Sculpture studios, pattern shops and restorers carve one-off pieces in wood, resin board and soft stone. They now turn heavy blocks by crane and clamp them again for each side, which costs hours and accuracy. They need a six-axis engraving robot cell that reaches a block from all sides in one clamping and changes its own cutters overnight.

The maker builds its own robots and services them for many years. Customers weigh the cell against a large milling machine, so it sells in the upper middle of the market: price matters, but less than stiffness and uptime. The maker has general metalworking, woodworking and plastics shops, and regular suppliers for castings, forgings, mouldings, gears, heat treatment, electronics and drives.

Dust and spray water surround the work. The customer fences the cell and supplies air at 6 bar, spray water and a chiller.

| Need | Target or limit |
|---|---|
| Volume | 40 a year |
| Load on the arm | 210 kg, centred within 200 mm of the flange's centre |
| Arm flange | ISO 9409-1-125-6-M10 |
| Workpiece | 500 kg, 1.1 m across, 1.2 m tall |
| Customers' clamps | 18 mm T-slots, DIN 650 |
| Customers' tools | BT40 holders, MAS 403; at least six within reach |
| Cutter drive | at least 9 kW and 12,000 rpm |
| Repeatability at the flange | 0.1 mm |
| Height of clamping surface | at most 950 mm |
| Floor taken by standing equipment | 4.5 x 4.5 m |
| Mass without workpiece | at most 4.2 t |
| Floor out of level | up to 15 mm |
| Supply | 380 V, 50 Hz, three-phase, at most 20 kW |
| Sealing of the arm | IP65 |
| Cutter at rest after a stop | 5 s, before the gate can open |

# The design

**What the brief asks of the geometry**

With the cutter upright, its tip lies 652 mm below the wrist centre and 364 mm ahead of it. That offset, added to a block 1.1 m across and 1.2 m tall, sets the reach. The 210 kg load sets the drives.

**1. Turn the block, not the arm around it**

The table stands 2210 mm from A1, the arm's upright axis. On a fixed table, a level cutter at the block's far side would put the wrist 2210 + 550 + 652 = 3412 mm from A1. The links (1250 and 1101 mm, from a shoulder 350 mm ahead) end at 2701 mm. So the table turns without end and brings each side round.

**2. Lift the shoulder to 1750 mm**

The block's whole top should be cut without turning it. The worst point is then its far upper edge: the wrist is 2046 mm ahead of the shoulder and 932 mm above it, 2248 mm of the 2351 available. With the arm on the floor the same point needs 2814 mm. The pedestal must therefore be at least 0.78 m high; I take 1 m.

**3. One welded frame under arm and table**

Separate footings would let the floor move one against the other. A concrete block of 1.2 x 1.2 x 1.0 m weighs 3.5 t and breaks the mass limit once the arm is on it. I use 140 x 140 x 6 mm S235 tube, with two rails running on under the table. Jack screws in the feet give 30 mm of levelling, and M20 anchors, not in the model yet, draw the frame down on them.

**4. Carry the arm's weight with gas**

Stretched level with its load, the arm puts about 11.4 kN m on A2, the shoulder (estimated masses: link arm 220 kg, forearm 190, wrist 75). The motor and reducer give 5.2 continuously. A hydropneumatic cylinder pulls 11.7 MPa x 2592 mm² = 30 kN at a 259 mm lever, or 7.8 kN m. Each pivot bearing stands 71 kN at rest; swinging, it is rated for 43.

With the link arm upright and the forearm level, the cylinder is no help. There the load gives 3.1 kN m, wrist and forearm 1.2, and the cylinder itself adds 0.8: 5.1 in all.

**5. Reducers without play**

Three arc minutes of play, common in plain planetary gearheads, would move the flange 2.2 mm at 2.57 m. All axes get cycloidal reducers.

| Axis | Needs, kN m | Has continuously, kN m |
|---|---|---|
| A1 | acceleration only | 26 N m x 185 x 0.85 = 4.1 |
| A2 | 5.1 | 26 x 235 x 0.85 = 5.2 |
| A3 | 4.3 | 26 x 210 x 0.85 = 4.6 |
| A4 | 0.9 | 9.5 x 1.8 x 81 x 0.8 = 1.1 |
| A5 | 0.9 | 9.5 x 1.8 x 81 x 0.72 = 1.0 |
| A6 | 0.4 | 9.5 x 121 x 0.76 = 0.87 |

The table has a reducer and motor of the same types as A2.

**6. Keep the wrist motors behind the elbow**

Three 11 kg motors at the wrist would add 33 x 9.81 x 1.1 = 0.36 kN m to A3, which has 0.3 to spare. They sit at the forearm's rear and drive through three shafts, one inside the other. Spur pairs of 40 and 72 teeth bring the outer motors onto the centre line. Their teeth run at up to 23 m/s, so they are ground and run in oil.

**7. Stop an axis that turns more than once**

A1 covers ±185°, so a fixed stop would block it too early. Its pin pushes a loose ring, whose tab meets a buffer 18° either side of centre; the arm stops at 188°.

**8. Hang the cutter on a 30° slant**

Mounted square to the flange, the spindle would hold the wrist only 442 mm above the tip. The slanted neck adds 210 mm of room over the block. The bought BT40 spindle gives 11 kW and 15,000 rpm.

Eight acetal forks stand beside the pedestal at 122 mm pitch. Their mouths are 51.8 mm wide against the holder's 53 mm groove, so they snap shut. Drawing out the nearest tool folds A3 to about 134°. I allow a push of 0.5 kN on a fork, so the rack is tied to the frame.

**9. Water, cables and stopping**

- A collar under the table top keeps water off the reducer. Lip seals close the shafts, and sealant the flanges.
- The arm's harness (40 and 36 mm bundles) rises through A1's hollow centre. Spindle leads and hoses run outside in a 52 mm conduit, where they can be changed.
- The spindle stores about 10 kJ at full speed (estimate). A resistor taking 3.3 kW on average empties it in 3 s, and a standstill monitor then frees the gate.

**Making, at 40 a year**

- *Base, carousel, link arm:* ductile iron, sand cast. Patterns suit this volume, and cores make the hollow shapes.
- *Forearm, wrist housing, swing body, belt cover:* A356, sand cast. In iron they would weigh 2.6 times as much, at the far end of the arm. The cylinder's hood is cast in the same alloy.
- *Table top:* grey iron, cast with ribs, then milled for seven slots each way.
- *Frame, rack, table column:* sawn tube and laser-cut plate, welded. The top plate and column head are faced after welding, as the heat pulls them.
- *Shafts, pins, gears:* turned; seal tracks, needle tracks and gear teeth are hardened and ground.
- *Motor plate, spindle mount, forks:* milled or turned from stock.
- *Cabinet:* folded sheet.
- *Bought:* servos, reducers, bevel gearboxes, belts, bearings, cylinder, spindle, controller and switchgear.

**Assembly and service**

1. Weld, face, paint, level and anchor the frame.
2. Fit the table stand, its drive, tray and top.
3. Fit base, A1 reducer, stop ring and carousel, then A2, link arm and cylinder.
4. Build the wrist on the bench, screw it to the forearm, and feed the shafts in from the rear; add the motors, the A3 reducer and the spindle.
5. Hang the forearm; add conduit, rack and cabinets.
6. Fill the oil rooms and zero the axes.

The wrist motors draw out to the rear. A cap in the belt cover lets the belts be seen. The band round the base comes off in halves and bares the A1 stop.

**Check against the brief**

| Target | Verdict |
|---|---|
| 40 a year | not shown: the processes suit it, but the shops' hours for a cell every nine days are to be worked out |
| 210 kg | to be tested: the motors hold it on estimated masses, A2 with 2% in hand; weigh the first arm, and check the reducers' tilting limits. Before release, work out A2 with the link arm leaning back too, where the cylinder pulls with the load; above 5.2 kN m, its pressure or lever must change |
| Flange, T-slots, BT40 | met: the flange is 160 mm across at its face, so tools can centre on that or in its 80 mm bore. Its 196 mm rim, which shields the reducer's screws, starts 8 mm behind the face. The slots are 18 mm wide over a 30 x 12 mm tee; the spindle's 7:24 taper is 44.45 mm at the gauge line |
| Block 1.1 x 1.2 m | met with an upright cutter: 2248 of 2351 mm; table 1.3 m across. Missed for a level cut straight at the near side at mid height: it would fold A3 to 145°, past its limit of about 144°. There the cutter must come in from one side, with the table turned, which puts the wrist 2166 mm from the shoulder; its path past the block is to be worked out, then tested |
| 500 kg | to be tested: off-centre blocks against the reducer's tilting limit |
| Six tools | met: eight |
| 9 kW, 12,000 rpm | met: 11 kW, 15,000 rpm |
| 0.1 mm | to be tested |
| 950 mm | met: 830 mm |
| 4.5 x 4.5 m | met: 3.74 x 4.03 m |
| 4.2 t | met by estimate: 3.7 t |
| 15 mm floor error | met: frame 30 mm, rack 23 mm |
| 20 kW | to be tested: 11/0.9 + 7.3 + 0.3 = 19.8 kW leaves almost nothing in hand, so the inverter must be capped, with at least 9 kW left for the cutter |
| IP65 | to be tested |
| 5 s stop | to be tested: 3 s calculated |
| Price, stiffness, uptime | open: needs suppliers' quotes, the flange's give under cutting force, and the reducers' life |

Weak spots I accept:

- The wrist meets the shoulder from about 156° of A3, so the controller stops the fold at 147°, and at 144° with the spindle on.
- The A1 stop ring is held down by its weight alone, so the arm may only stand upright.

One hazard I don't accept: if the controller lets A3 fold further while someone teaches the arm inside the fence, the wrist could break and drop its load. So the link arm's stop bar reaches round and catches A3 at 150°; with the buffer squeezed flat that makes 153°. A3's peak torque of 9.3 kN m and 4.3 of weight press on it at 283 mm with 48 kN. The bar is buttressed and the forearm's stop lug 104 mm wide for that. The blow of a moving arm comes on top, and must be worked out before release; whether both hold is to be tested on the first arm, before anyone teaches inside the fence.

The bar guards the wrist, but no fixed stop can guard the spindle: turned inward, the cutter's tip reaches the shoulder from about 125° of A3, and the nearest tool needs 134°. A controller that fails could carry it there from any smaller fold. With the spindle on, the arm is therefore taught only from outside the fence, with the gate shut.

design.py (build123d, millimetres) builds the pieces and their assembly, and ends with product, the parts list, where each made piece names the folder of its shop programs. Its other words: bodies: what moves as one, the first standing still; joins: how the copies of a body hold; joints: a tree, each at 0 in the pose drawn; lifts_off: kept on by its weight, or free to be pulled out; stops: copies that meet at the end of a range; loops: pins that close a linkage; couples: gears, screws, belts and cables; followers: pushed along until they touch; cables: drawn only; order: each copy with the way it comes from, and how far; show: about six seconds of the product at work; beside: lies by the product; pushed: stays until it is moved on; in_place: wound, tied or threaded where it sits; carries: the load of its use; yearly: how many are made in a year; spec: the ratings, loads, sizes and flows of such a product; drives: what moves each axis; tools: tool points with their payload. Part 1 of 6:

FILE: design.py
"""Six-axis engraving cell: a 210 kg arm with a tool-change spindle on a welded pedestal, a rotary table, a tool rack and two cabinets."""

import math
from bisect import bisect
from dataclasses import dataclass
from functools import cache, cached_property
from itertools import accumulate

from build123d import *


CUT = Mode.SUBTRACT

# ---------------------------------------------------------------- axes

A2_AHEAD, A2_HIGH = 350, 750  # shoulder axis from A1 and from the mounting face
LINK_LENGTH = 1250
ELBOW_DROP = 55  # the A4 line lies this far below A3
FOREARM_LENGTH = 1100
FLANGE_AHEAD = 215
POSE_A2, POSE_A3, POSE_A5 = -40, 60, 10
SPINDLE_AHEAD, SPINDLE_TILT = 420, 30  # where the spindle's axis crosses A6, and how far from square
PEDESTAL_HIGH = 1000
TABLE_Y, TABLE_HIGH = -2210, 830

# Each link's frame: x ahead or along the link, y to the robot's left.
WORLD = Location()
ROBOT = Pos(0, 0, PEDESTAL_HIGH) * Rot(0, 0, -90)
LINK = ROBOT * Pos(A2_AHEAD, 0, A2_HIGH) * Rot(0, POSE_A2, 0)
ARM = LINK * Pos(LINK_LENGTH, 0, 0) * Rot(0, POSE_A3, 0) * Pos(0, 0, -ELBOW_DROP)
WRIST = ARM * Pos(FOREARM_LENGTH, 0, 0)
SWING = WRIST * Rot(0, POSE_A5, 0)
SPINDLE = SWING * Pos(SPINDLE_AHEAD, 0, 0) * Rot(0, -SPINDLE_TILT, 0)
TABLE = Pos(0, TABLE_Y, 0)

# ---------------------------------------------------------------- standards

STOCK = 3  # left on the castings' machined faces
CUTTER = 20  # the end mill that faces them
LEAD = 0.8  # lead-in chamfer of seats and spigots
SEAL_RAMP = 20  # degrees, the cone that leads a lip onto its shaft
PLAY = 0.04  # comes off a spigot or shaft that slides into its seat
WIDE_PLAY = 0.16  # the same for spigots over 250
TIGHT = 0.011  # goes onto a shaft in a bearing (k5), and comes off a bearing's seat (N7)
TOOLING_D = 8  # holes by which a casting is screwed to the machine's table
PITCH = {3: 0.5, 4: 0.7, 5: 0.8, 6: 1, 8: 1.25, 10: 1.5, 12: 1.75, 16: 2, 18: 1, 20: 2.5, 22: 1, 24: 3}
FINE = 1.5  # pitch of plugs and glands
CORE = {3: 2.5, 4: 3.3, 5: 4.2, 6: 5, 8: 6.8, 10: 8.5, 12: 10.2, 16: 14, 20: 17.5, 24: 21}
CLEAR = {3: 3.4, 4: 4.5, 5: 5.5, 6: 6.6, 8: 9, 10: 11, 12: 13.5, 16: 17.5, 20: 22, 24: 26}
HEAD = {3: 5.5, 4: 7, 5: 8.5, 6: 10, 8: 13, 10: 16, 12: 18, 16: 24, 20: 30}
SOCKET = {3: 2.5, 4: 3, 5: 4, 6: 5, 8: 6, 10: 8, 12: 10, 16: 14, 20: 17}
NUTS = {3: (5.5, 2.4), 6: (10, 5.2), 12: (18, 10.8), 16: (24, 14.8)}  # ISO 4032: across flats, high
KEYS = {16: (5, 5, 3), 17: (5, 5, 3), 20: (6, 6, 3.5), 32: (10, 8, 5), 30: (6, 4, 2.5), 35: (6, 4, 2.5), 50: (8, 5, 3)}  # DIN 6885 by shaft: wide, high, seat depth; the tubes take low keys, which pass under the lips of their seals
CIRCLIPS = {30: (1.5, 28.6, 1.6, 5), 35: (1.5, 33, 1.6, 5.6), 50: (2, 47, 2.15, 6.9)}  # DIN 471 by shaft: thick, groove diameter, groove width, lug


def sin(angle):
    return math.sin(math.radians(angle))


def cos(angle):
    return math.cos(math.radians(angle))


def tan(angle):
    return math.tan(math.radians(angle))


def polar(r, angle):
    return r * cos(angle), r * sin(angle)


def ring(r, count, first=0.0):
    return [polar(r, first + 360 * k / count) for k in range(count)]


def corners(a, b):
    return [(a, b), (-a, b), (-a, -b), (a, -b)]


# Work planes, named for the way that they look.
def up(z, x=0.0, y=0.0, x_dir=(1, 0, 0)):
    return Plane((x, y, z), x_dir, (0, 0, 1))


def down(z, x=0.0, y=0.0, x_dir=(1, 0, 0)):
    return Plane((x, y, z), x_dir, (0, 0, -1))


def right(y, x=0.0, z=0.0, x_dir=(1, 0, 0)):
    return Plane((x, y, z), x_dir, (0, -1, 0))


def left(y, x=0.0, z=0.0):
    return Plane((x, y, z), (1, 0, 0), (0, 1, 0))


def front(x, y=0.0, z=0.0, x_dir=(0, 0, 1)):
    return Plane((x, y, z), x_dir, (1, 0, 0))


def rear(x, y=0.0, z=0.0):
    return Plane((x, y, z), (0, 0, 1), (-1, 0, 0))


def radial(r, angle, z):
    return Plane((*polar(r, angle), z), (0, 0, 1), (*polar(1, angle), 0))


def on_rim(on, r, angle, z=0.0):
    """Looking outward from a round face about a work plane's normal."""
    return Plane(on.location * radial(r, angle, z).location)


def spots(on, points, lift=0.0):
    return [on.location * Pos(x, y, lift) for x, y in points]


# ---------------------------------------------------------------- features; each works on the open BuildPart

def cylinders(d, z0, z1, on=Plane.XY, at=((0, 0),)):
    return [Solid.make_cylinder(d / 2, z1 - z0, Plane(place)) for place in spots(on, at, z0)]


def rod(d, z0, z1, on=Plane.XY, at=((0, 0),), mode=Mode.ADD):
    """Cylinders from z0 to z1 over a work plane."""
    add(cylinders(d, z0, z1, on, at), mode=mode)


def block(x0, x1, y0, y1, z0, z1, r=0.0, on=Plane.XY, mode=Mode.ADD):
    """A block over a work plane, its upright edges rounded by r."""
    slab(rounded([(x0, y0), (x1, y0), (x1, y1), (x0, y1)], r), z0, z1, on, mode=mode)


def slab(outline, z0, z1, on=Plane.XY, edge=0.0, mode=Mode.ADD):
    """An outline extruded from z0 to z1 over a work plane, the edges of both ends rounded by edge."""
    solid = Solid.extrude(outline.moved(Pos(0, 0, z0)), (0, 0, z1 - z0))
    if edge:
        ends = solid.edges().group_by(Axis.Z)
        solid = solid.fillet(edge, ends[0] + ends[-1])
    add(solid.moved(on.location), mode=mode)


def sector(profile, first, last, mode=Mode.ADD):
    """A profile as for turned, revolved about z from one angle to another."""
    add(Solid.revolve(rounded(profile).moved(Rot(90, 0, 0)), last - first, Axis.Z).moved(Rot(0, 0, first)), mode=mode)


def turned(profile, on=Plane.XY, mode=Mode.ADD):
    """A profile of (radius, z) or (radius, z, corner radius) revolved about a work plane's normal."""
    add(Solid.revolve(rounded(profile).moved(Rot(90, 0, 0)), 360, Axis.Z).moved(on.location), mode=mode)


def duct(d, *points):
    """Drillings from point to point, each a little past the corner."""
    for a, b in zip(map(Vector, points), map(Vector, points[1:])):
        rod(d, -d / 4, (b - a).length + d / 4, Plane(a, z_dir=b - a), mode=CUT)


def rounded(points, r=0.0):
    """A polygon with corners of radius r, or of a point's own third number."""
    face = Face(Wire.make_polygon([(p[0], p[1], 0) for p in points]))
    for p in points:
        if radius := p[2] if len(p) > 2 else r:
            face = face.fillet_2d(radius, [min(face.vertices(), key=lambda v: math.dist((v.X, v.Y), p[:2]))])
    return face


def hull(x0, r0, x1, r1):
    """The outline round two circles on the x axis."""
    lean = math.degrees(math.acos((r0 - r1) / (x1 - x0)))
    a, b = (Vector(x + r * cos(lean), r * sin(lean)) for x, r in ((x0, r0), (x1, r1)))
    c, d = Vector(b.X, -b.Y), Vector(a.X, -a.Y)
    return Face(Wire([Edge.make_line(a, b), Edge.make_three_point_arc(b, (x1 + r1, 0), c), Edge.make_line(c, d), Edge.make_three_point_arc(d, (x0 - r0, 0), a)]))


@dataclass
class Holes:
    """Drilled, reamed or tapped holes that go into a work plane."""
    on: Plane
    at: list
    d: float
    depth: float
    kind: str = "drill"
    through: bool = True
    above: float = 0.0  # how far a curved or raw face may rise over the plane
    fine: bool = False

    @property
    def pitch(self):
        return FINE if self.fine else PITCH[self.d]

    @property
    def core(self):
        return self.d if self.kind != "tap" else self.d - FINE if self.fine else CORE[self.d]

    @property
    def drilled(self):
        return self.depth + (2.5 * self.pitch if self.kind == "tap" and not self.through else 0)

    def solids(self):
        core = self.core
        under = [(0, -self.depth)] if self.through else [(core / 2, -self.depth), (core / 2, -self.drilled), (0, -self.drilled - 0.3 * core)]
        profile = list(dict.fromkeys([(0, self.above), (self.d / 2, self.above), (self.d / 2, -self.depth), *under]))
        hole = Solid.revolve(rounded(profile).moved(Rot(90, 0, 0)), 360, Axis.Z)
        return [hole.moved(place) for place in spots(self.on, self.at)]


@dataclass
class Seat:
    """Round milled recesses or, with no depth, round faces. core: the hole that is there before."""
    on: Plane
    d: float
    depth: float = 0.0
    core: float = 0.0
    at: tuple = ((0, 0),)
    above: float = 0.0
    lead: float = 0.0

    def solids(self):
        r = self.d / 2
        mouth = [(r + self.lead, 0), (r, -self.lead)] if self.lead else [(r, self.above)]
        seat = Solid.revolve(rounded([(0, self.above), *mouth, (r, -self.depth), (0, -self.depth)]).moved(Rot(90, 0, 0)), 360, Axis.Z)
        return [seat.moved(place) for place in spots(self.on, self.at)]


@dataclass
class Land:
    """An outside diameter milled round, down to a ledge on a work plane."""
    on: Plane
    d: float
    high: float

    def solids(self):
        r = self.d / 2
        return [Solid.revolve(rounded([(r, 0), (r + CUTTER, 0), (r + CUTTER, self.high), (r, self.high)]).moved(Rot(90, 0, 0)), 360, Axis.Z).moved(self.on.location)]


@dataclass
class Flat:
    """A face milled down to a work plane, from x0 to x1 and y0 to y1, with the cutter's corners."""
    on: Plane
    x0: float
    x1: float
    y0: float
    y1: float
    above: float = STOCK

    def solids(self):
        outline = rounded([(self.x0, self.y0), (self.x1, self.y0), (self.x1, self.y1), (self.x0, self.y1)], CUTTER / 2)
        return [Solid.extrude(outline, (0, 0, self.above + 0.5)).moved(self.on.location)]


@dataclass
class Slot:
    """A round-ended slot along a work plane's x."""
    on: Plane
    length: float
    wide: float
    depth: float

    def face(self):
        end = (self.length - self.wide) / 2
        return hull(-end, self.wide / 2, end, self.wide / 2)

    def solids(self):
        return [Solid.extrude(self.face(), (0, 0, -self.depth)).moved(self.on.location)]


@dataclass
class KeySeat:
    """A round-ended seat on the +x side of a shaft that lies along z."""
    shaft: int
    z: float
    length: int

    def solids(self):
        wide, high, depth = KEYS[self.shaft]
        end = (self.length - wide) / 2
        return [Solid.extrude(hull(-end, wide / 2, end, wide / 2), (0, 0, high)).moved(self.place)]

    @property
    def place(self):
        return front(self.shaft / 2 - KEYS[self.shaft][2], z=self.z).location


def machine(features):
    """Cuts a piece's faces, seats and holes, one after the other."""
    for feature in features:
        add(feature.solids(), mode=CUT)


def tapped(on, at, d, depth, through=False, above=0.0, fine=False):
    return Holes(on, at, d, depth, "tap", through, above, fine)


def passing(on, at, screw, depth, above=0.0):
    return Holes(on, at, CLEAR[screw], depth, above=above)


def reamed(on, at, d, depth, above=0.0):
    return Holes(on, at, d, depth, "ream", False, above)


def mirrored(points):
    """The same places, seen from the mating face."""
    return [(x, -y) for x, y in points]


# Each axis has a 6 H7 socket on either side of its gap. The two pins of the mastering gauge enter both only at A1 0, A2 -90, A3 90 and A4 to A6 0
def mastering_socket(on, r, angle, z):
    return reamed(on_rim(on, r, angle, z), [(0, 0)], 6, 8, 0.5)


def keyway_top(shaft):
    wide, high, depth = KEYS[shaft]
    return shaft / 2 - depth + high + 0.3


def keyed_bore(shaft, z0, z1, on=Plane.XY):
    r = shaft / 2
    turned([(0, z0), (r + 0.5, z0), (r, z0 + 0.5), (r, z1 - 0.5), (r + 0.5, z1), (0, z1)], on, CUT)
    block(0, keyway_top(shaft), -KEYS[shaft][0] / 2, KEYS[shaft][0] / 2, z0, z1, on=on, mode=CUT)


def set_screw_tap(shaft, outside, z, d):
    """Through a hub's wall, opposite its keyway."""
    return tapped(rear(-outside / 2, z=z), [(0, 0)], d, (outside - shaft) / 2 + 1, True)


def shaft_key(shaft, z0, z1):
    """The key that a bought shaft comes with."""
    block(0, keyway_top(shaft) - 0.3, -KEYS[shaft][0] / 2, KEYS[shaft][0] / 2, z0, z1)


def threads(*holes):
    """The tapped holes of a bought piece."""
    return [{"male": False, "d": h.d, "pitch": h.pitch, "from": list(p.position), "to": list((p * Pos(0, 0, -h.depth)).position)} for h in holes for p in spots(h.on, h.at)]


def stud(d, length, fine=False):
    return [{"male": True, "d": d, "pitch": FINE if fine else PITCH[d], "from": [0, 0, 0], "to": [0, 0, -length]}]


# ---------------------------------------------------------------- lofted bodies

def section(x, y0, y1, z0, z1, n):
    """The outline across X at x. n: 2 an ellipse, 3 full, 6 nearly square."""
    y, half, mid, edges = (y0 + y1) / 2, (y1 - y0) / 2, (z0 + z1) / 2, []
    for high in (z1 - mid, z0 - mid):
        turns = [k * math.pi / 400 for k in range(401)]
        rise = [abs(math.sin(t)) ** (2 / n) if 0 < k < 400 else 0 for k, t in enumerate(turns)]
        fine = [Vector(x, y + half * math.copysign(abs(math.cos(t)) ** (2 / n), math.cos(t)), mid + high * r) for t, r in zip(turns, rise)]
        run = [0, *accumulate((b - a).length for a, b in zip(fine, fine[1:]))]
        places = [(bisect(run, s := run[-1] * k / 12) - 1, s) for k in range(1, 12)]
        points = [fine[0], *(fine[i] + (fine[i + 1] - fine[i]) * ((s - run[i]) / (run[i + 1] - run[i])) for i, s in places), fine[-1]]
        ways = [Vector(0, 0, way * high).normalized() * (run[-1] / 12) for way in (1, -1)]
        edges.append(Edge.make_spline(points, ways, parameters=list(range(13)), scale=False))
    return Wire(edges)


def even(rows, count):
    """Rows at even steps, on curves that pass through the given ones and never overshoot them."""
    steps = [math.hypot(b[0] - a[0], max(abs(v - u) for u, v in zip(a[1:5], b[1:5]))) for a, b in zip(rows, rows[1:])]
    rates = [[(v - u) / h for u, v in zip(a, b)] for a, b, h in zip(rows, rows[1:], steps)]
    slopes = [rates[0], *([2 * p * q / (p + q) if p * q > 0 else 0 for p, q in zip(a, b)] for a, b in zip(rates, rates[1:])), rates[-1]]
    out = []
    for i in range(count):
        s, k = i * sum(steps) / (count - 1), 0
        while k < len(steps) - 1 and s > steps[k]:
            s, k = s - steps[k], k + 1
        t, h = s / steps[k], steps[k]
        out.append([(1 + 2 * t) * (1 - t) ** 2 * a + t * (1 - t) ** 2 * h * p + t * t * (3 - 2 * t) * b + t * t * (t - 1) * h * q for a, b, p, q in zip(rows[k], rows[k + 1], slopes[k], slopes[k + 1])])
    return out


def body(rows, wall=0.0, count=20, on=Plane.XY):
    """A smooth solid along X through rows (x, y0, y1, z0, z1, n); with wall, the room inside it."""
    def slope(k, i):
        a, b = rows[max(k - 1, 0)], rows[min(k + 1, len(rows) - 1)]
        return (b[i] - a[i]) / (b[0] - a[0])

    inner = [(r[0], *(r[i] + wall * math.hypot(1, slope(k, i)) * (1 if i % 2 else -1) for i in range(1, 5)), r[5]) for k, r in enumerate(rows)]
    return Solid.make_loft([section(*r).moved(on.location) for r in even(inner, count)])


# ---------------------------------------------------------------- standard parts

@cache
def socket_screw(d, length):
    """ISO 4762."""
    with BuildPart() as screw:
        turned([(0, -length), (d / 2 - 0.1 * min(d, 6), -length), (d / 2, 0.1 * min(d, 6) - length), (d / 2, 0), (HEAD[d] / 2, 0), (HEAD[d] / 2, 0.9 * d), (HEAD[d] / 2 - 0.1 * d, d), (0, d)])
        slab(rounded(ring(SOCKET[d] / 2 / cos(30), 6)), 0.45 * d, d, mode=CUT)
    return screw.part


@cache
def hexagon_bolt(d, length):
    """ISO 4017."""
    with BuildPart() as bolt:
        slab(rounded(ring(0.75 * d / cos(30), 6)), 0, 0.625 * d)
        turned([(0, -length), (d / 2 - 0.6, -length), (d / 2, 0.6 - length), (d / 2, 0), (0, 0)])
    return bolt.part


@cache
def set_screw(d, length):
    """ISO 4026."""
    with BuildPart() as screw:
        turned([(0, -length), (d / 2 - 0.6, -length), (d / 2, 0.6 - length), (d / 2, 0), (0, 0)])
        slab(rounded(ring(d / 4 / cos(30), 6)), -0.39 * length, 0, mode=CUT)
    return screw.part


@cache
def hexagon_nut(d):
    """ISO 4032."""
    flats, high = NUTS[d]
    with BuildPart() as nut:
        slab(rounded(ring(flats / 2 / cos(30), 6)), 0, high)
        rod(d, 0, high, mode=CUT)
    return nut.part


@cache
def clinch_stud():
    """M6 x 12, its head flush in the sheet."""
    with BuildPart() as part:
        turned([(0, 0), (3, 0), (3, 11.4), (2.4, 12), (0, 12)])
    return part.part


@cache
def circlip(shaft):
    """DIN 471, its gap toward -y."""
    thick, groove, _, lug = CIRCLIPS[shaft]
    r, wide = groove / 2, 0.72 * lug
    with BuildPart() as clip:
        rod(groove + 1.6 * wide, 0, thick, at=[(0, 0.2 * wide)])
        block(-8, 8, 1 - r - lug, 3 - r, 0, thick, 1)
        rod(groove, 0, thick, mode=CUT)
        block(-3, 3, -groove, 0, 0, thick, mode=CUT)
        rod(2.5, 0, thick, at=[(x, -r - lug / 2 + 0.6) for x in (-5.5, 5.5)], mode=CUT)
    return clip.part


@cache
def dowel(d, length):
    """ISO 2338."""
    with BuildPart() as pin:
        rod(d, 0, length)
        chamfer(pin.edges().filter_by(GeomType.CIRCLE), d / 10)
    return pin.part


SWORD_RELIEF = [(-0.55, 0.1), (0, 0.45), (0.55, 0.1), (0.55, 0.55), (-0.55, 0.55)]  # in diameters
SWORD_OVER = {8: 0.02, 12: 0.03, 20: 0.04}  # r6


@cache
def sword_pin(d, length, deep):
    """Pressed in as far as deep. Its head is relieved along y, toward the round pin or spigot, so that both enter whatever their distance."""
    with BuildPart() as pin:
        add(dowel(d, length))
        rod(d + SWORD_OVER[d], d / 5, deep)
        for side in (1, -1):
            slab(rounded([(x * d, side * y * d) for x, y in SWORD_RELIEF]), deep, length, mode=CUT)
    return pin.part


@cache
def parallel_key(shaft, length):
    wide, high, _ = KEYS[shaft]
    with BuildPart() as key:
        slab(hull((wide - length) / 2, wide / 2, (length - wide) / 2, wide / 2), 0, high)
    return key.part


@cache
def plain_ring(inside, outside, z0, z1):
    with BuildPart() as part:
        rod(outside, z0, z1)
        rod(inside, z0, z1, mode=CUT)
    return part.part


@cache
def bearing_ring(bore, outside, wide, outer):
    """One ring of a sealed ball bearing; the row of balls is drawn with the inner one."""
    r0, r1 = bore / 2, outside / 2
    a, b, c = (r0 + (r1 - r0) * f for f in (0.3, 0.7, 0.8))
    z0, z1 = wide / 4, 3 * wide / 4
    with BuildPart() as part:
        if outer:
            turned([(b, 0), (r1 - 0.6, 0), (r1, 0.6), (r1, wide - 0.6), (r1 - 0.6, wide), (b, wide), (b, z1 + 0.02), (c + 0.02, z1 + 0.02), (c + 0.02, z0 - 0.02), (b, z0 - 0.02)])
        else:
            turned([(r0, 0.6), (r0 + 0.6, 0), (a, 0), (a, z0), (c, z0), (c, z1), (a, z1), (a, wide), (r0 + 0.6, wide), (r0, wide - 0.6)])
    return part.part


@cache
def needle_bearing(bore, outside, wide):
    """Its cup or outer ring, the needles drawn with it."""
    r0, r1 = bore / 2 + 0.015, outside / 2
    with BuildPart() as part:
        turned([(r0 + 0.5, 0), (r1 - 0.5, 0), (r1, 0.5), (r1, wide - 0.5), (r1 - 0.5, wide), (r0 + 0.5, wide), (r0, wide - 1.5), (r0, 1.5)])
    return part.part


SEALS = {  # shaft, seat, wide
    "A1 tube seal": (110, 130, 12), "A4 tube seal": (56, 72, 8), "A4 wheel seal": (40, 68, 7), "Wrist neck seal": (40, 55, 7), "A5 input seal": (28, 40, 7), "A6 shaft seal": (20, 28, 6),
}


@cache
def shaft_seal(shaft, outside, wide):
    """DIN 3760 A, open toward +z, where the oil is. Drawn free: the shaft presses its lip back."""
    r0, r1 = shaft / 2, outside / 2
    lip = r0 + min(2.4, 0.4 * (r1 - r0))
    with BuildPart() as part:
        turned([(r0 + 0.6, 0), (r1, 0), (r1, wide), (r1 - 1.5, wide), (r1 - 1.5, 2), (lip, 2), (lip, wide - 1), (r0 + 0.8, wide - 1), (r0 - 0.3, wide - 2), (r0 - 0.3, wide - 2.6)])
    return part.part


BUFFER_D, BUFFER_HIGH, BUFFER_STUD = 42, 16, 10


@cache
def rubber_buffer():
    with BuildPart() as part:
        turned([(0, -BUFFER_STUD), (4, -BUFFER_STUD), (4, 0), (BUFFER_D / 2, 0), (BUFFER_D / 2, BUFFER_HIGH, 3), (0, BUFFER_HIGH)])
    return part.part


@cache
def eye_bolt():
    """DIN 580 M12."""
    with BuildPart() as part:
        turned([(0, -20), (6, -20), (6, 0), (15, 0), (13, 10), (0, 10)])
        add(Solid.make_torus(21, 6, right(0, z=28)))
    return part.part


@cache
def grease_plug():
    """DIN 908 M16 x 1.5, its sealing ring drawn with it."""
    with BuildPart() as part:
        turned([(0, -12), (8, -12), (8, 0), (10.5, 0), (10.5, 4), (0, 4)])
        slab(rounded(ring(4.6, 6)), -3, 4, mode=CUT)
    return part.part


@cache
def breather_plug():
    """M16 x 1.5, with a sintered filter under its cap."""
    with BuildPart() as part:
        turned([(0, -12), (8, -12), (8, 0), (10.5, 0), (10.5, 2), (7, 2), (7, 12), (10, 12), (10, 22, 3), (0, 22)])
        slab(rounded(ring(11 / cos(30), 6)), 2, 9)
        rod(6, -12, 18, mode=CUT)
        rod(3, -11, 11, front(0, z=15), mode=CUT)
    return part.part


NIPPLE_OUT = 30


@cache
def hose_nipple():
    """Taper thread M12 x 1.5, with the hose's crimped ferrule."""
    with BuildPart() as part:
        rod(12, -10, 1)
        slab(rounded(ring(8.5 / cos(30), 6)), 1, 8)
        rod(16, 8, NIPPLE_OUT)
        rod(7, -10, NIPPLE_OUT, mode=CUT)
    return part.part


@cache
def grease_nipple():
    """DIN 71412 A M6."""
    with BuildPart() as part:
        turned([(0, -5), (3, -5), (3, 3), (2.2, 4), (2.2, 6), (3.25, 7.5), (2, 10), (0, 10)])
        slab(rounded(ring(3.5 / cos(30), 6)), 0, 3)
    return part.part


# ---------------------------------------------------------------- servo motors

@dataclass(frozen=True)
class Servo:
    """Flange face at z = 0, shaft toward +z, sockets on the -y side."""
    side: int
    length: int
    pilot: int
    circle: int
    screw: int
    flange: int
    journal: int
    shaft: int
    out: int  # length of the shaft's end; 0 for a hollow shaft

    @property
    def bolts(self):
        return ring(self.circle / 2, 4, 45)

    @property
    def bore(self):
        return round(0.86 * self.side)

    @property
    def seal(self):
        return self.journal, self.journal + 15, 7

    def at(self, share):
        return -round(share * self.length)

    def socket(self, k):
        """Where the power (0) or resolver (1) cable leaves, toward -y."""
        return (k - 0.5) * 0.3 * self.side, -self.side / 2 - 30, self.at(0.72)


MAIN_SERVO = Servo(side=180, length=250, pilot=130, circle=200, screw=12, flange=16, journal=40, shaft=32, out=58)
WRIST_SERVO = Servo(side=126, length=210, pilot=110, circle=145, screw=8, flange=12, journal=30, shaft=20, out=0)
PILOT_DEEP = 4
HOLLOW_DEEP = 40
ROTOR_TAP = tapped(up(-HOLLOW_DEEP), [(0, 0)], 6, 16)  # in the floor of a hollow shaft


@cache
def servo_housing(m):
    half, flat = m.side / 2, m.circle / 2 - HEAD[m.screw] / 2 - 2
    cut = flat * math.sqrt(2) - half
    octagon = rounded([(half, cut), (cut, half), (-cut, half), (-half, cut), (-half, -cut), (-cut, -half), (cut, -half), (half, -cut)])
    with BuildPart() as part:
        block(-half, half, -half, half, -m.flange, 0, r=10)
        slab(octagon, m.at(0.86), -m.flange)
        turned([(0, -m.length), (flat - 4, -m.length, 6), (flat - 1, m.at(0.86)), (0, m.at(0.86))])  # resolver cap
        rod(m.pilot - PLAY, 0, PILOT_DEEP - 0.5)
        for k, d in enumerate((28, 24)):
            x, y, z = m.socket(k)
            rod(d, 0, 30, right(-half, x, z))
        rod(m.bore, m.at(0.72), m.at(0.12), mode=CUT)
        rod(2 * m.journal, m.at(0.96), m.at(0.04), mode=CUT)
        rod(m.journal + 1, m.at(0.04), PILOT_DEEP, mode=CUT)
        rod(m.seal[1], -m.seal[2], PILOT_DEEP, mode=CUT)
        rod(CLEAR[m.screw], -m.flange, 0, at=m.bolts, mode=CUT)
    return part.part


@cache
def servo_stator(m):
    air = 0.28 * m.side
    with BuildPart() as part:
        turned([(air, m.at(0.2)), (air + 4, m.at(0.2)), (air + 4, m.at(0.14), 4), (m.bore / 2 - 4, m.at(0.14), 4), (m.bore / 2 - 4, m.at(0.2)), (m.bore / 2, m.at(0.2)),
                (m.bore / 2, m.at(0.5)), (m.bore / 2 - 4, m.at(0.5)), (m.bore / 2 - 4, m.at(0.56), 4), (air + 4, m.at(0.56), 4), (air + 4, m.at(0.5)), (air, m.at(0.5))])
    return part.part


@cache
def servo_rotor(m):
    with BuildPart() as part:
        rod(m.journal - PLAY, m.at(0.94), PILOT_DEEP - 1 if m.out else 0)
        rod(m.journal + 8, m.at(0.73), m.at(0.11))
        rod(0.56 * m.side - 1.6, m.at(0.5), m.at(0.2))  # magnet pack
        if m.out:
            rod(m.shaft - PLAY, 0, m.out)
            shaft_key(m.shaft, 10, m.out - 3)
        else:
            keyed_bore(m.shaft, -HOLLOW_DEEP, 0)
            machine([ROTOR_TAP])
    return part.part


def servo_brake(m):
    return plain_ring(m.journal + 9, m.bore, m.at(0.72), m.at(0.59))


def servo_resolver(m):
    return plain_ring(m.journal + 1, 2 * m.journal, m.at(0.94), m.at(0.85))


def servo_seals(m, motors):
    """They keep the gear oil out of the motors."""
    return [motor * Pos(0, 0, -m.seal[2]) * shaft_seal(*m.seal) for motor in motors]


def servo_bearing(m):
    return plain_ring(m.journal, 2 * m.journal, 0, m.at(0.04) - m.at(0.11))


def servo_bearing_places(m, place):
    return [place * Pos(0, 0, m.at(0.11)), place * Pos(0, 0, m.at(0.73) - m.at(0.04) + m.at(0.11))]


# ---------------------------------------------------------------- cycloidal reducers

@dataclass(frozen=True)
class Reducer:
    """Output face at z = 0, looking along +z."""
    flange: int
    case: int
    carrier: int
    length: int
    gap: int  # the case ends this far behind the output face
    flange_z: tuple
    case_ring: tuple  # radius, count, thread
    carrier_ring: tuple
    through: bool  # the carrier's screws pass through it from behind
    input_d: int
    crank_r: int
    motor: bool = False  # its back is a flange for the main servo
    port_angles: tuple = (90, 270)  # its filler and drain, in the flange's rim or beside the motor
    pin_r: int = 0  # the next link centres on its carrier, and a sword pin clocks it
    upright: bool = False  # ways in its carrier let the oil down from above, and the air out from under its seal

    def at(self, share):
        return -round(share * self.length)

    @property
    def bore(self):
        return (self.case + self.carrier) / 2

    @property
    def race(self):
        return round(0.94 * self.carrier)

    @property
    def case_bolts(self):
        r, count, _ = self.case_ring
        return ring(r, count, 180 / count)

    @property
    def carrier_bolts(self):
        r, count, _ = self.carrier_ring
        return [polar(r, post + a) for post in (60, 180, 300) for a in (-20, 0, 20)] if self.through else ring(r, count, 180 / count)

    @property
    def cranks(self):
        return ring(self.crank_r, 3)

    @property
    def pins(self):
        return [polar(self.pin_r, 120)]

    @property
    def ports(self):
        if self.motor:
            return [down(-self.length, *polar(self.bore / 2 - 25, a)) for a in self.port_angles]
        return [radial(self.flange / 2 - 0.5, a, max(-self.flange_z[0] - 11, -sum(self.flange_z) / 2)) for a in self.port_angles]

    @property
    def carrier_taps(self):
        return tapped(Plane.XY, self.carrier_bolts, self.carrier_ring[2], -self.at(0.22), True)

    @property
    def motor_taps(self):
        return tapped(down(-self.length), MAIN_SERVO.bolts, MAIN_SERVO.screw, self.length + self.at(0.87), True)


A1_REDUCER = Reducer(570, 480, 410, 150, 14, (70, 115), (262, 16, 16), (175, 9, 16), True, 130, 125, port_angles=(), upright=True)
A2_REDUCER = Reducer(395, 320, 280, 150, 14, (45, 85), (180, 16, 16), (105, 8, 20), False, 50, 80, True, upright=True)
A3_REDUCER = Reducer(325, 270, 236, 120, 13, (28, 58), (149, 16, 12), (90, 8, 16), False, 50, 70)
A4_REDUCER = Reducer(256, 200, 172, 90, 8, (20, 45), (114, 16, 10), (68, 9, 10), True, 64, 56, port_angles=(0, 180), pin_r=70)
A5_REDUCER = Reducer(190, 146, 124, 72, 7, (44, 60), (85, 12, 8), (50, 9, 10), True, 28, 36, pin_r=52)
A6_REDUCER = Reducer(190, 146, 124, 72, 7, (20, 36), (85, 20, 8), (50, 12, 8), False, 28, 36, port_angles=(0, 180))
RING_PINS = 30  # drawn fewer than there are, and the discs' lobes clear them
A1_MOTOR_OUT, A1_CABLE_BORE, A1_GEAR_DEEP = 160, 110, 24
MOTOR_GEAR_D, MOTOR_GEAR_FROM = 50, 6
PORT_D, PORT_DEEP = 12, 10  # DIN 906 M12 x 1.5
DRAIN_ANGLE, DRAIN_BOSS = 67.5, 8  # from ahead; A1's case is turned a quarter to the left
A1_DRAIN = tapped(down(-A1_REDUCER.length - DRAIN_BOSS, *polar(205, DRAIN_ANGLE - 90)), [(0, 0)], PORT_D, 14, True, fine=True)
A3_INPUT_SEAL, FLOOR_CAP = (MOTOR_GEAR_D, 68, 8), (26, 6)
# With the screws' 1900 N m of friction, the sword pin's 1100 N m hold A5's peak of 2500; on A4 it is 2600 and 1500 against 2800.
CARRIER_PIN, CARRIER_PIN_DEEP = (12, 24), 14  # in the link


def spigot_r(d):
    return (d - (WIDE_PLAY if d > 250 else PLAY)) / 2


def reducer_posts(g, grow=0.0):
    r = g.carrier_ring[0] if g.through else 0.36 * g.carrier
    half = 0.05 * g.carrier + grow
    way = Wire([Edge.make_three_point_arc(*(polar(r, a) for a in (40, 60, 80)))])
    post = Face(way.offset_2d(half))
    return [post.moved(Rot(0, 0, a)) for a in (0, 120, 240)]


@cache
def reducer_case(g):
    r, f, inner = spigot_r(g.case), g.flange / 2, g.bore / 2
    back = [] if g.through else [(g.input_d / 2 + 1, -g.length), (g.input_d / 2 + 1, g.at(0.87)), (inner, g.at(0.87))]
    with BuildPart() as part:
        turned([(inner, -g.gap), (r, -g.gap), (r, -g.flange_z[0]), (f, -g.flange_z[0]), (f, -g.flange_z[1]), (r, -g.flange_z[1]), (r, 1 - g.length), (r - 1, -g.length), *(back or [(inner, -g.length)])])
        rod(0.035 * g.carrier, g.at(0.58), g.at(0.26), at=ring(inner, RING_PINS, 3))
        rod(CLEAR[g.case_ring[2]], -g.flange_z[1], -g.flange_z[0], at=g.case_bolts, mode=CUT)
        if g.motor:
            rod(MAIN_SERVO.pilot, -g.length, PILOT_DEEP - g.length, mode=CUT)
            machine([g.motor_taps])
        for on in g.ports:
            rod(PORT_D, -PORT_DEEP, 1, on, mode=CUT)
            rod(6, -(g.length + g.at(0.87) if g.motor else f - inner + 4), 0, on, mode=CUT)
        if g == A3_REDUCER:
            rod(A3_INPUT_SEAL[1], -g.length, A3_INPUT_SEAL[2] - g.length, mode=CUT)
        if g == A1_REDUCER:  # its floor, with the driver's holes and the drain, and its cable tube
            tube, top = A1_CABLE_BORE / 2, SEALS["A1 tube seal"][2] - 1
            turned([(tube - 2, -g.length), (inner, -g.length), (inner, FLOOR_CAP[1] - g.length), (tube, FLOOR_CAP[1] - g.length), (tube, top - 1), (tube - 1, top), (tube - 2, top)])
            rod(FLOOR_CAP[0], -g.length, FLOOR_CAP[1] - g.length, at=g.carrier_bolts, mode=CUT)
            rod(26, -DRAIN_BOSS, 0, A1_DRAIN.on)
            machine([A1_DRAIN])
    return part.part


@cache
def reducer_carrier(g):
    r, race, hole = spigot_r(g.carrier), g.race / 2 - PLAY / 2, g.input_d / 2 + 0.1
    with BuildPart() as part:
        turned([(hole, 0), (r - 1, 0), (r, -1), (r, g.at(0.16)), (race, g.at(0.16)), (race, g.at(0.26)), (hole, g.at(0.26))])
        turned([(hole, g.at(0.58)), (race, g.at(0.58)), (race, g.at(0.68)), (r, g.at(0.68)), (r, g.at(0.74)), (hole, g.at(0.74))])
        for post in reducer_posts(g):
            slab(post, g.at(0.58), g.at(0.26))
        rod(0.1 * g.carrier, g.at(0.74), g.at(0.18), at=g.cranks, mode=CUT)
        if g.through:
            rod(CLEAR[g.carrier_ring[2]], g.at(0.74), 0, at=g.carrier_bolts, mode=CUT)
        else:
            machine([g.carrier_taps])
        if g.upright:
            for side in (1, -1):
                rod(14, g.at(0.74), 0, at=[(0, side * g.carrier / 4)], mode=CUT)
                duct(5, *((0, side * y, g.at(0.16) - 4) for y in (g.carrier / 4, race)))
        if g.pin_r:
            rod(CARRIER_PIN[0] + 0.02, CARRIER_PIN_DEEP - CARRIER_PIN[1] - 1, 0, at=g.pins, mode=CUT)
        if g == A1_REDUCER:
            rod(2 * A1_MOTOR_OUT - MOTOR_GEAR_D + 4, -A1_GEAR_DEEP, 0, mode=CUT)
            rod(MOTOR_GEAR_D + 0.2, -A1_GEAR_DEEP, 0, at=[(A1_MOTOR_OUT, 0)], mode=CUT)
    return part.part


@cache
def reducer_disc(g):
    lobes, throw = RING_PINS - 1, 0.006 * g.carrier
    mean = g.bore / 2 - 0.0175 * g.carrier - throw - 0.5
    rim = Edge.make_spline([Vector(polar(mean + throw * cos(90 * k), 90 * k / lobes)) for k in range(4 * lobes)], periodic=True)
    high = g.at(0.28) - g.at(0.39)
    with BuildPart() as part:
        slab(Face(Wire([rim])), 0, high)
        rod(g.input_d + 4, 0, high, mode=CUT)
        rod(0.14 * g.carrier, 0, high, at=g.cranks, mode=CUT)
        for window in reducer_posts(g, 1.0):
            slab(window, 0, high, mode=CUT)
    return part.part


@cache
def reducer_crank(g):
    with BuildPart() as part:
        rod(0.1 * g.carrier, g.at(0.84), g.at(0.18))
        rod(0.14 * g.carrier, g.at(0.58), g.at(0.26))  # eccentrics with their needle cages
        rod(2 * g.crank_r - g.input_d - 0.4, g.at(0.84), g.at(0.76))
    return part.part


def reducer_bearing(g):
    return plain_ring(g.race, g.bore, 0, g.at(0.16) - g.at(0.26))


def reducer_seal(g):
    """Drawn free: the carrier presses its lip back."""
    return plain_ring(g.carrier - 0.15 * (g.bore - g.carrier), g.bore, g.at(0.16), -g.gap)


@cache
def port_plug():
    with BuildPart() as part:
        rod(PORT_D, -PORT_DEEP, 0)
        slab(rounded(ring(3 / cos(30), 6)), -5, 0, mode=CUT)
    return part.part


@cache
def floor_cap():
    r, thick = FLOOR_CAP[0] / 2 + 0.15, FLOOR_CAP[1]
    with BuildPart() as part:
        turned([(0, 0), (r, 0), (r, thick), (r - 2, thick), (r - 2, 2), (0, 2)])
    return part.part


def plugs(g, place):
    return [place * on.location * port_plug() for on in g.ports]


def discs(g, place):
    return [place * Pos(0, 0, g.at(share)) * reducer_disc(g) for share in (0.39, 0.56)]


def cranks(g, place):
    return [place * Pos(x, y, 0) * reducer_crank(g) for x, y in g.cranks]


def main_bearings(g, place):
    return [place * Pos(0, 0, z) * reducer_bearing(g) for z in (g.at(0.26), g.at(0.58) - g.at(0.16) + g.at(0.26))]


@cache
def input_gear(d, z0, z1, shaft, bore_from, bore_to):
    """A reducer's input gear with its keyed bore; its teeth are left off."""
    with BuildPart() as part:
        rod(d, z0, z1)
        keyed_bore(shaft, bore_from, bore_to)
    return part.part


MOTOR_GEAR_TAP = set_screw_tap(MAIN_SERVO.shaft, MOTOR_GEAR_D, 22, 8)


@cache
def motor_gear(end, waist=None):
    """The input gear on a main servo; it comes out with the motor. waist: (from, to) of a slim stretch."""
    with BuildPart() as part:
        add(input_gear(MOTOR_GEAR_D, MOTOR_GEAR_FROM, end, MAIN_SERVO.shaft, MOTOR_GEAR_FROM, MAIN_SERVO.out))
        if waist:
            add(plain_ring(MAIN_SERVO.shaft, MOTOR_GEAR_D + 2, *waist), mode=CUT)
        machine([MOTOR_GEAR_TAP])
    return part.part


@cache
def kept_gear(g, face, span, shaft, bore_from):
    """An input gear that its carrier keeps by a collar; face: the z of the reducer's output."""
    with BuildPart() as part:
        rod(g.input_d + 3, face + g.at(0.58) + 0.1, face + g.at(0.26) - 0.1)
        rod(g.input_d, *span)
        keyed_bore(shaft, bore_from, span[1])
        rod(CLEAR[6], *span, mode=CUT)
    return part.part


@cache
def a1_centre_gear():
    g = A1_REDUCER
    with BuildPart() as part:
        rod(2 * A1_MOTOR_OUT - MOTOR_GEAR_D - 0.4, -A1_GEAR_DEEP, -2)
        rod(g.input_d, g.at(0.84), -A1_GEAR_DEEP)
        rod(A1_CABLE_BORE + 1, g.at(0.84), 0, mode=CUT)
    return part.part


# ---------------------------------------------------------------- mitre gearboxes and belts of the wrist

MITRE_D, MITRE_FLANGE_Z, MITRE_FLANGE, MITRE_SIDE, MITRE_SHAFT = 82, 100, 8, 86, 16
MITRE_BOLTS = corners(35, 35)
MITRE_HUB = (-33, -8)  # the hollow input, from the gearbox's centre
MITRE_INPUT = front(0, x_dir=(0, 1, 0))


@cache
def mitre_housing():
    """Output along +z, hollow input on the -x side."""
    half = MITRE_SIDE / 2
    with BuildPart() as part:
        rod(MITRE_D - PLAY, -42, MITRE_FLANGE_Z)
        block(-half, half, -half, half, MITRE_FLANGE_Z, MITRE_FLANGE_Z + MITRE_FLANGE, r=8)
        rod(MITRE_D - 5, -37, 28, mode=CUT)
        rod(22, 28, MITRE_FLANGE_Z + MITRE_FLANGE, mode=CUT)
        rod(45.1, -MITRE_D, 0, MITRE_INPUT, mode=CUT)
        rod(26, 0, MITRE_D, MITRE_INPUT, mode=CUT)
        rod(CLEAR[5], MITRE_FLANGE_Z, MITRE_FLANGE_Z + MITRE_FLANGE, at=MITRE_BOLTS, mode=CUT)
    return part.part


@cache
def mitre_input(shaft, blind=False):
    z0, z1 = MITRE_HUB
    with BuildPart() as part:
        turned([(0, z0), (22.5, z0), (22.5, -27), (26.7, -27), (20.7, -21), (20.7, z1 + 2 * blind), (0, z1 + 2 * blind)], MITRE_INPUT)
        keyed_bore(shaft, z0, z1, MITRE_INPUT)
    return part.part


@cache
def mitre_output(seat, end):
    collar, r = MITRE_FLANGE_Z + MITRE_FLANGE, (MITRE_SHAFT - PLAY) / 2
    with BuildPart() as part:
        turned([(0, 21.3), (21, 21.3), (27, 27.3), (27, 27.95), (10.97, 27.95), (10.97, collar + 0.05), (13, collar + 0.05), (13, seat), (r, seat), (r, end), (0, end)])
        shaft_key(MITRE_SHAFT, seat + 2, end - 2)
    return part.part


BELT_PITCH, BELT_LAND, BELT_BACK, BELT_TOOTH = 5, 0.57, 1.2, 1.9  # HTD 5M
PULLEY_TEETH = 56
PULLEY_R = PULLEY_TEETH * BELT_PITCH / math.tau
ROLLER_D, ROLLER_BORE, ROLLER_THROW, ROLLER_GRIP = 47, 25, 6, 20  # drawn in the middle of its travel, over which it takes up 9 of A5's belt and 11 of A6's


@dataclass(frozen=True)
class Belt:
    """It runs 1:1 from a pulley at x = -centres to one at the origin; a roller on its back bends the span on one side of y inward."""
    centres: int
    length: int
    wide: int
    z: int  # inner face of its pulleys, from the wrist's centre
    roller_x: int
    side: int

    @property
    def face(self):
        return self.wide + 5

    @property
    def top(self):
        return self.z + self.face

    def runs(self, y):
        """Clockwise from the back of the driving pulley, with the roller at y: each stretch's length, and how it curves to the left."""
        r = ROLLER_D / 2 + BELT_BACK + PLAY
        spans = [math.hypot(x, y) for x in (self.centres + self.roller_x, self.roller_x)]
        fall, rise = (math.asin((PULLEY_R + r) / span) - math.asin(y / span) for span in spans)
        before, after = (math.sqrt(span ** 2 - (PULLEY_R + r) ** 2) for span in spans)
        bend = -1 / PULLEY_R
        return [(PULLEY_R * (math.pi / 2 + fall), bend), (before, 0), (r * (fall + rise), 1 / r), (after, 0), (PULLEY_R * (math.pi + rise), bend), (self.centres, 0), (PULLEY_R * math.pi / 2, bend)]

    @cached_property
    def roller_y(self):
        """Where the roller stands when the belt is taut."""
        low, high = 0, PULLEY_R
        while high - low > 1e-6:
            y = (low + high) / 2
            low, high = (y, high) if sum(long for long, _ in self.runs(y)) > self.length else (low, y)
        return low

    def point(self, s, h):
        """The point s along the loop, h outside the pitch line."""
        x, y, heading, s = -self.centres - PULLEY_R, 0, math.pi / 2, s % self.length
        for long, curve in self.runs(self.roller_y):
            step = min(s, long)
            turn, chord = step * curve, 2 * math.sin(step * curve / 2) / curve if curve else step
            x, y, heading, s = x + chord * math.cos(heading + turn / 2), y + chord * math.sin(heading + turn / 2), heading + turn, s - step
        return x - h * math.sin(heading), self.side * (y + h * math.cos(heading))


# A5's belt pulls 15 N for each mm of its width at rated torque and 39 at the peak, A6's 14 and 36.
A5_BELT = Belt(centres=305, length=910, wide=25, z=139, roller_x=-146, side=1)
A6_BELT = Belt(centres=215, length=730, wide=15, z=116, roller_x=-100, side=-1)


@cache
def toothed_belt(b):
    tooth = [(-1.3, 0), (-0.7, BELT_TOOTH), (0.7, BELT_TOOTH), (1.3, 0)]
    runs, z0 = b.runs(b.roller_y), (b.face - b.wide) / 2
    ends = [0, *accumulate(long for long, _ in runs[:-1]), b.length]
    marks = [[b.point(s, BELT_BACK) for s in (s0, (s0 + s1) / 2, s1)] for s0, s1 in zip(ends, ends[1:])]
    back = Wire([Edge.make_three_point_arc(*three) if curve else Edge.make_line(*three[::2]) for three, (_, curve) in zip(marks, runs)])
    with BuildPart() as part:
        slab(Face(back), z0, z0 + b.wide)
        slab(rounded([b.point(s + u, -BELT_LAND - h) for s in range(0, b.length, BELT_PITCH) for u, h in tooth]), z0, z0 + b.wide, mode=CUT)
    return part.part


def pulley_tap(shaft, b):
    return set_screw_tap(shaft, 2 * PULLEY_R, b.face / 2, 6)


@cache
def pulley(shaft, b, flanged=False, phase=0.0):
    groove = [(-1.6, 0), (-0.9, BELT_TOOTH + 0.2), (0.9, BELT_TOOTH + 0.2), (1.6, 0)]
    with BuildPart() as part:
        slab(rounded([polar(PULLEY_R - BELT_LAND - h, phase + 360 * k / PULLEY_TEETH + math.degrees(u / PULLEY_R)) for k in range(PULLEY_TEETH) for u, h in groove]), 0, b.face)
        if flanged:
            rod(2 * PULLEY_R + 5, 0, 1.5)
            rod(2 * PULLEY_R + 5, b.face - 1.5, b.face)
        keyed_bore(shaft, 0, b.face)
        machine([pulley_tap(shaft, b)])
    return part.part


@cache
def tensioner_hub(b):
    """Its screw is at the origin; a quarter turn about it, either way, moves the roller in or out by the throw."""
    with BuildPart() as part:
        rod(ROLLER_BORE - PLAY, 0, b.face, at=[(0, -ROLLER_THROW)])
        for z in (0, b.face - 1.4):
            rod(ROLLER_BORE + 4, z, z + 1.4, at=[(0, -ROLLER_THROW)])
        rod(CLEAR[6], 0, b.face, mode=CUT)
        rod(HEAD[6] + 1, ROLLER_GRIP, b.face + 1, mode=CUT)
        slab(rounded(ring(3 / cos(30), 6)), b.face - 6, b.face, up(0, 0, -2 * ROLLER_THROW), mode=CUT)  # for the key that turns it
    return part.part


def tensioner_roller(b):
    return plain_ring(ROLLER_BORE, ROLLER_D, 1.5, b.face - 1.5)


# ---------------------------------------------------------------- base

FOOT_R, FOOT_HIGH, FOOT_GAP, FOOT_FLAT = 500, 45, 480, 488
FOOT_BOLTS = [polar(470, diagonal + a) for diagonal in (45, 135, 225, 315) for a in (-7.5, 7.5)]  # eight M24
FOOT_SPOT = 62  # room for a 36 socket, DIN 974-2
FOOT_PINS, FOOT_PIN_D = [(0, 464), (0, -464)], 20
SKIRT_R, BAND_FOOT, BAND_SKIRT, BAND_TOP, BAND_TOP_R, BAND_T, BAND_PLAY = 436, 82, 112, 314, 406, 2, 0.5

BAND_SCREWS = [radial(SKIRT_R, side * a, 97) for side in (-1, 1) for a in (20, 85, 150)]
A1_OUT_Z = 330
BASE_TOP = A1_OUT_Z - A1_REDUCER.flange_z[1]
BASE_DECK, BASE_WALL, BASE_RING = 202, 12, 32  # under the band
HARNESS_Z, HARNESS_HOLE = 145, 86
BOX_X, BOX_Z, BOX_SIZE, BOX_WALL = -538, 58, (130, 360, 170), 5  # connector box
BOX_BOLTS = corners(45, 150)
A1_OUT = up(A1_OUT_Z, x_dir=(0, 1, 0))
# A1 turns more than once round, so its stop trails: the carousel's pin takes a loose ring along, whose tab meets a buffer at 188 degrees either way
STOP_PIN_D, STOP_PIN_DEEP, STOP_PIN_OUT, A1_PIN_R = 40, 45, 102, 328
STOP_RING_R, STOP_RING_T, STOP_TAB, STOP_TAB_R, STOP_RING_TURN, A1_BUFFER_R = 304, 20, 35, 390, 18, 372
A1_BUFFERS = [Plane(Rot(0, 0, 180 + side * STOP_RING_TURN) * Pos(A1_BUFFER_R, side * (STOP_TAB + BUFFER_HIGH), BASE_TOP + STOP_RING_T / 2) * Rot(90 * side, 0, 0)) for side in (1, -1)]
BUFFER_LUG = 36  # the metal behind each buffer of A1 and A2
BASE_RESTS = [polar(A1_BUFFER_R, 67.5 * side) for side in (1, -1)]  # with the buffers' lugs, two bosses bear the casting for milling
A1_MASTER_ANGLE = 112.5
# A1's oil leaves by its reducer's floor, a hose and a plugged drilling through the foot, all downhill
DRAIN_OUTLET, DRAIN_LONG = radial(FOOT_R, DRAIN_ANGLE, 26), 102
DRAIN_INLET = DRAIN_OUTLET.offset(-DRAIN_LONG).reverse()
BASE_TOOLING = Holes(up(BASE_DECK), ring(345, 3), TOOLING_D, BASE_WALL)
BASE_UNDERSIDE = [Flat(down(0), -610, -460, -175, 175), Seat(down(0), 2 * FOOT_R + 8, core=800, above=STOCK)]
BASE_TOPSIDE = [
    Land(up(BAND_FOOT), 2 * SKIRT_R, BAND_SKIRT - BAND_FOOT),
    Seat(up(BASE_TOP), 2 * STOP_RING_R + 6, core=A1_REDUCER.case - 2 * STOCK, above=STOCK),
    Seat(up(BASE_TOP), A1_REDUCER.case, BASE_RING, core=A1_REDUCER.case - 2 * STOCK, lead=LEAD),
    Seat(up(FOOT_HIGH), FOOT_SPOT, at=FOOT_BOLTS, above=40),
    *(Flat(up(BOX_Z, BOX_X, y), -70, 70, -24, 24) for y in (-150, 150)),
]
BASE_HOLES = [
    tapped(up(BASE_TOP, x_dir=(0, 1, 0)), A1_REDUCER.case_bolts, 16, BASE_RING, True),
    passing(up(FOOT_HIGH), FOOT_BOLTS, 24, FOOT_HIGH),
    reamed(down(0), FOOT_PINS, FOOT_PIN_D + 0.1, 28),
    tapped(up(BOX_Z, BOX_X), BOX_BOLTS, 6, 14),
    *(tapped(on, [(0, 0)], 6, 14, True, 0.5) for on in BAND_SCREWS),
    *(tapped(on, [(0, 0)], 8, 12) for on in A1_BUFFERS),
    *(tapped(on, [(0, 0)], PORT_D, 13, above=0.5, fine=True) for on in (DRAIN_OUTLET, DRAIN_INLET)), Holes(DRAIN_OUTLET, [(0, 0)], 9, DRAIN_LONG - 16),
    mastering_socket(Plane.XY, FOOT_R, A1_MASTER_ANGLE, 24),
]


@cache
def base_casting():
    bore, under = A1_REDUCER.case / 2 - STOCK, BASE_TOP - BASE_RING
    with BuildPart() as part:
        turned([(404, -STOCK), (FOOT_R, -STOCK), (FOOT_R, 44, 8), (446, 66, 8), (446, BAND_FOOT + STOCK), (SKIRT_R + STOCK, BAND_FOOT + STOCK), (SKIRT_R + STOCK, BAND_SKIRT - 12, 20), (404, BASE_DECK, 20), (298, BASE_DECK, 5),
                (298, BASE_TOP + STOCK), (bore, BASE_TOP + STOCK), (bore, under), (284, under, 6), (294, BASE_DECK - BASE_WALL, 6), (395, BASE_DECK - BASE_WALL, 10), (SKIRT_R - BASE_WALL, BAND_SKIRT - 8, 10), (SKIRT_R - BASE_WALL, 34, 10), (404, 22, 6)])
        for x, y in ((FOOT_R + 1, FOOT_GAP / 2), (FOOT_GAP / 2, FOOT_R + 1)):  # it stands on four pads
            block(-x, x, -y, y, -STOCK, 7, mode=CUT)
        rod(44, -STOCK, 10, at=FOOT_PINS)
        rod(28, -40, 0, DRAIN_INLET)
        for side in (1, -1):  # a flat on each flank of the foot
            block(-FOOT_R, FOOT_R, *sorted((side * FOOT_FLAT, side * (FOOT_R + 1))), -STOCK, BAND_FOOT, mode=CUT)
        for a in range(45, 360, 45):  # ribs under the deck
            if a != 180:
                slab(rounded([(280, under + 2), (280, BASE_DECK - 4), (398, BASE_DECK - 4), (428, 100), (428, 40), (410, 40)]), -6, 6, Plane((0, 0, 0), (*polar(1, a), 0), (*polar(1, a - 90), 0)))
        for on, side, rest in zip(A1_BUFFERS, (1, -1), BASE_RESTS):
            block(-22, 20, *sorted((-29 * side, 23 * side)), -BUFFER_LUG, 0, 6, on)
            rod(36, BASE_DECK - 4, on.origin.Z + 23, at=[rest])
        for y in (-150, 150):  # rails of the connector box
            block(BOX_X - 62, -430, y - 16, y + 16, -STOCK, BOX_Z - 6, r=6)
            block(BOX_X - 62, BOX_X + 62, y - 16, y + 16, BOX_Z - 6, BOX_Z + STOCK, r=6)
        rod(HARNESS_HOLE + 4, 385, 450, rear(0, z=HARNESS_Z), mode=CUT)
    return part.part


@cache
def make_base():
    with BuildPart() as part:
        add(base_casting())
        machine([BASE_TOOLING, *BASE_UNDERSIDE, *BASE_TOPSIDE, *BASE_HOLES])
    return part.part


@cache
def stop_ring_outline():
    """It lies on the base, greased, round the flange of A1's reducer."""
    with BuildSketch() as outline:
        Circle(STOP_RING_R)
        add(rounded([(-STOP_TAB_R, -STOP_TAB, 5), (0, -STOP_TAB), (0, STOP_TAB), (-STOP_TAB_R, STOP_TAB, 5)]))
        fillet(outline.vertices().group_by(Axis.X)[2], 3)
        Circle(A1_REDUCER.flange / 2 + 0.3, mode=CUT)
    return outline.face()


@cache
def make_stop_ring():
    with BuildPart() as part:
        extrude(stop_ring_outline(), STOP_RING_T, (0, 0, 1))
    return part.part


_r = STOP_PIN_D / 2 + 0.015
STOP_PIN = [(0, -STOP_PIN_DEEP), (_r - 1, -STOP_PIN_DEEP), (_r, 2 - STOP_PIN_DEEP), (_r, 0), (_r - 0.1, 1), (_r - 0.1, STOP_PIN_OUT - 2), (_r - 2, STOP_PIN_OUT), (0, STOP_PIN_OUT)]


@cache
def make_stop_pin():
    """Pressed into the carousel for A1, and into the link arm for A2."""
    with BuildPart() as part:
        turned(STOP_PIN)
    return part.part


BAND_LIP_R = 380
BAND_INSIDE = [(BAND_LIP_R, BAND_TOP - BAND_T), (BAND_TOP_R - BAND_T, BAND_TOP - BAND_T, 6), (SKIRT_R + BAND_PLAY, BAND_SKIRT, 6), (SKIRT_R + BAND_PLAY, BAND_FOOT + BAND_PLAY)]
BAND_HOLES = [*(passing(on, [(0, 0)], 6, 1, 4) for on in BAND_SCREWS), Holes(rear(-SKIRT_R, z=HARNESS_Z), [(0, 0)], HARNESS_HOLE, 30, above=4)]
BAND_SEAM = 2  # it is slit in two through the harness's hole; each half draws off sideways, and bares the stop ring and the buffers


def band_half(side):
    lean = math.degrees(math.atan((BAND_INSIDE[2][0] - BAND_INSIDE[1][0]) / (BAND_INSIDE[1][1] - BAND_SKIRT)))
    outside = [(SKIRT_R + BAND_PLAY + BAND_T, BAND_FOOT + BAND_PLAY), (SKIRT_R + BAND_PLAY + BAND_T, BAND_SKIRT + BAND_T * tan(lean / 2), 6 + BAND_T), (BAND_TOP_R - BAND_T + BAND_T * tan(45 - lean / 2), BAND_TOP, 6 + BAND_T), (BAND_LIP_R, BAND_TOP)]
    with BuildPart() as part:
        turned(BAND_INSIDE + outside)
        machine(BAND_HOLES)
        split(bisect_by=Plane((0, side * BAND_SEAM / 2, 0), z_dir=(0, side, 0)))
    return part.part


@cache
def make_base_band():
    return band_half(-1)


@cache
def make_left_base_band():
    return band_half(1)


# ---------------------------------------------------------------- carousel

DISC_R, DISC_UNDER, DISC_RIM, DISC_TOP = 445, 320, 348, 376
A1_MOTOR_Z = 380
A2_OUT_Y = -190
RING_R, RING_LEFT, RING_WALL, RING_FLANGE = 240, 150, 13, 32
RING_FACE = A2_OUT_Y + A2_REDUCER.flange_z[1]
NECK_ROWS = [(345, 70, 440, -100, 230, 3), (385, 110, 425, -96, 175, 3), (440, 140, 430, -94, 140, 3.5), (510, 150, 485, -95, 135, 4), (600, 175, 525, -96, 138, 4)]  # z, x0, x1, y0, y1
BALANCER_Y, PIVOT_X, PIVOT_Z, PIVOT_D = -235, -520, 600, 35
HORN_R, HORN_THICK, HORN_GAP = 85, 46, 122  # the horns stand HORN_GAP to each side of the counterbalance
HORN_FACES = [right(BALANCER_Y - HORN_GAP - HORN_THICK - 2, PIVOT_X, PIVOT_Z), left(BALANCER_Y + HORN_GAP + HORN_THICK + 2, PIVOT_X, PIVOT_Z)]
PIN_FLANGE_D, PIN_FLANGE, PIN_BOLTS = 70, 8, ring(27, 3)
POCKET_PADS = [right(-420, -345, 428), Plane((-125, 385, 428), (-1, 0, 0), (0, 1, 0))]
POCKET_BOLTS = [(-35, 0), (35, 0)]
RING_TOOLING = [polar(214, a) for a in (135, 20)]  # two holes through the ring hold it on its side for milling
RING_SPOTS = Seat(left(RING_LEFT, A2_AHEAD, A2_HIGH), 14, 8, at=mirrored(RING_TOOLING))  # cast flats, on which their drill starts square
DISC_RIBS, DISC_HOLLOW = (-30, 0, 30), (-68, 176)  # ribbed under the neck, and solid under both horns
HORN_FLOOR = [(-225, DISC_UNDER + 4), (-310, DISC_UNDER + 4, 150), (-400, 363), (-386, 395, 8), (-300, 366, 150), (-225, 366)]  # ties the horns to each other and to the disc
A1_PIN_SEAT = down(DISC_UNDER, A1_PIN_R)
# A1 is filled through the breather's hole until its centre gear is covered, 24 over the upper main bearing; a pocket of 0.3 l above takes the oil's swell
A1_FILLER, AIR_POCKET = up(A1_MOTOR_Z, -106), [(76, DISC_UNDER), (78, 356, 6), (133, 356, 6), (135, DISC_UNDER)]
A2_PIN_R, A2_PIN_ANGLE, A2_STOP_Y, A2_STOPS = 268, 55, -70, (-143, -3)  # the link arm's stop pin meets a buffer on the ring at both of these angles
A2_BUFFERS = [
    Plane(right(A2_STOP_Y, A2_AHEAD, A2_HIGH).location * Rot(0, 0, A2_PIN_ANGLE - a2) * Pos(A2_PIN_R, side * (STOP_PIN_D / 2 + BUFFER_HIGH), 0) * Rot(90 * side, 0, 0)) for a2, side in zip(A2_STOPS, (1, -1))
]
A2_LUG_WIDE = 46
HARNESS_EYE, HARNESS_EYE_D = right(-290, 20, 412), 48  # leads the arm's harness under the counterbalance's rod
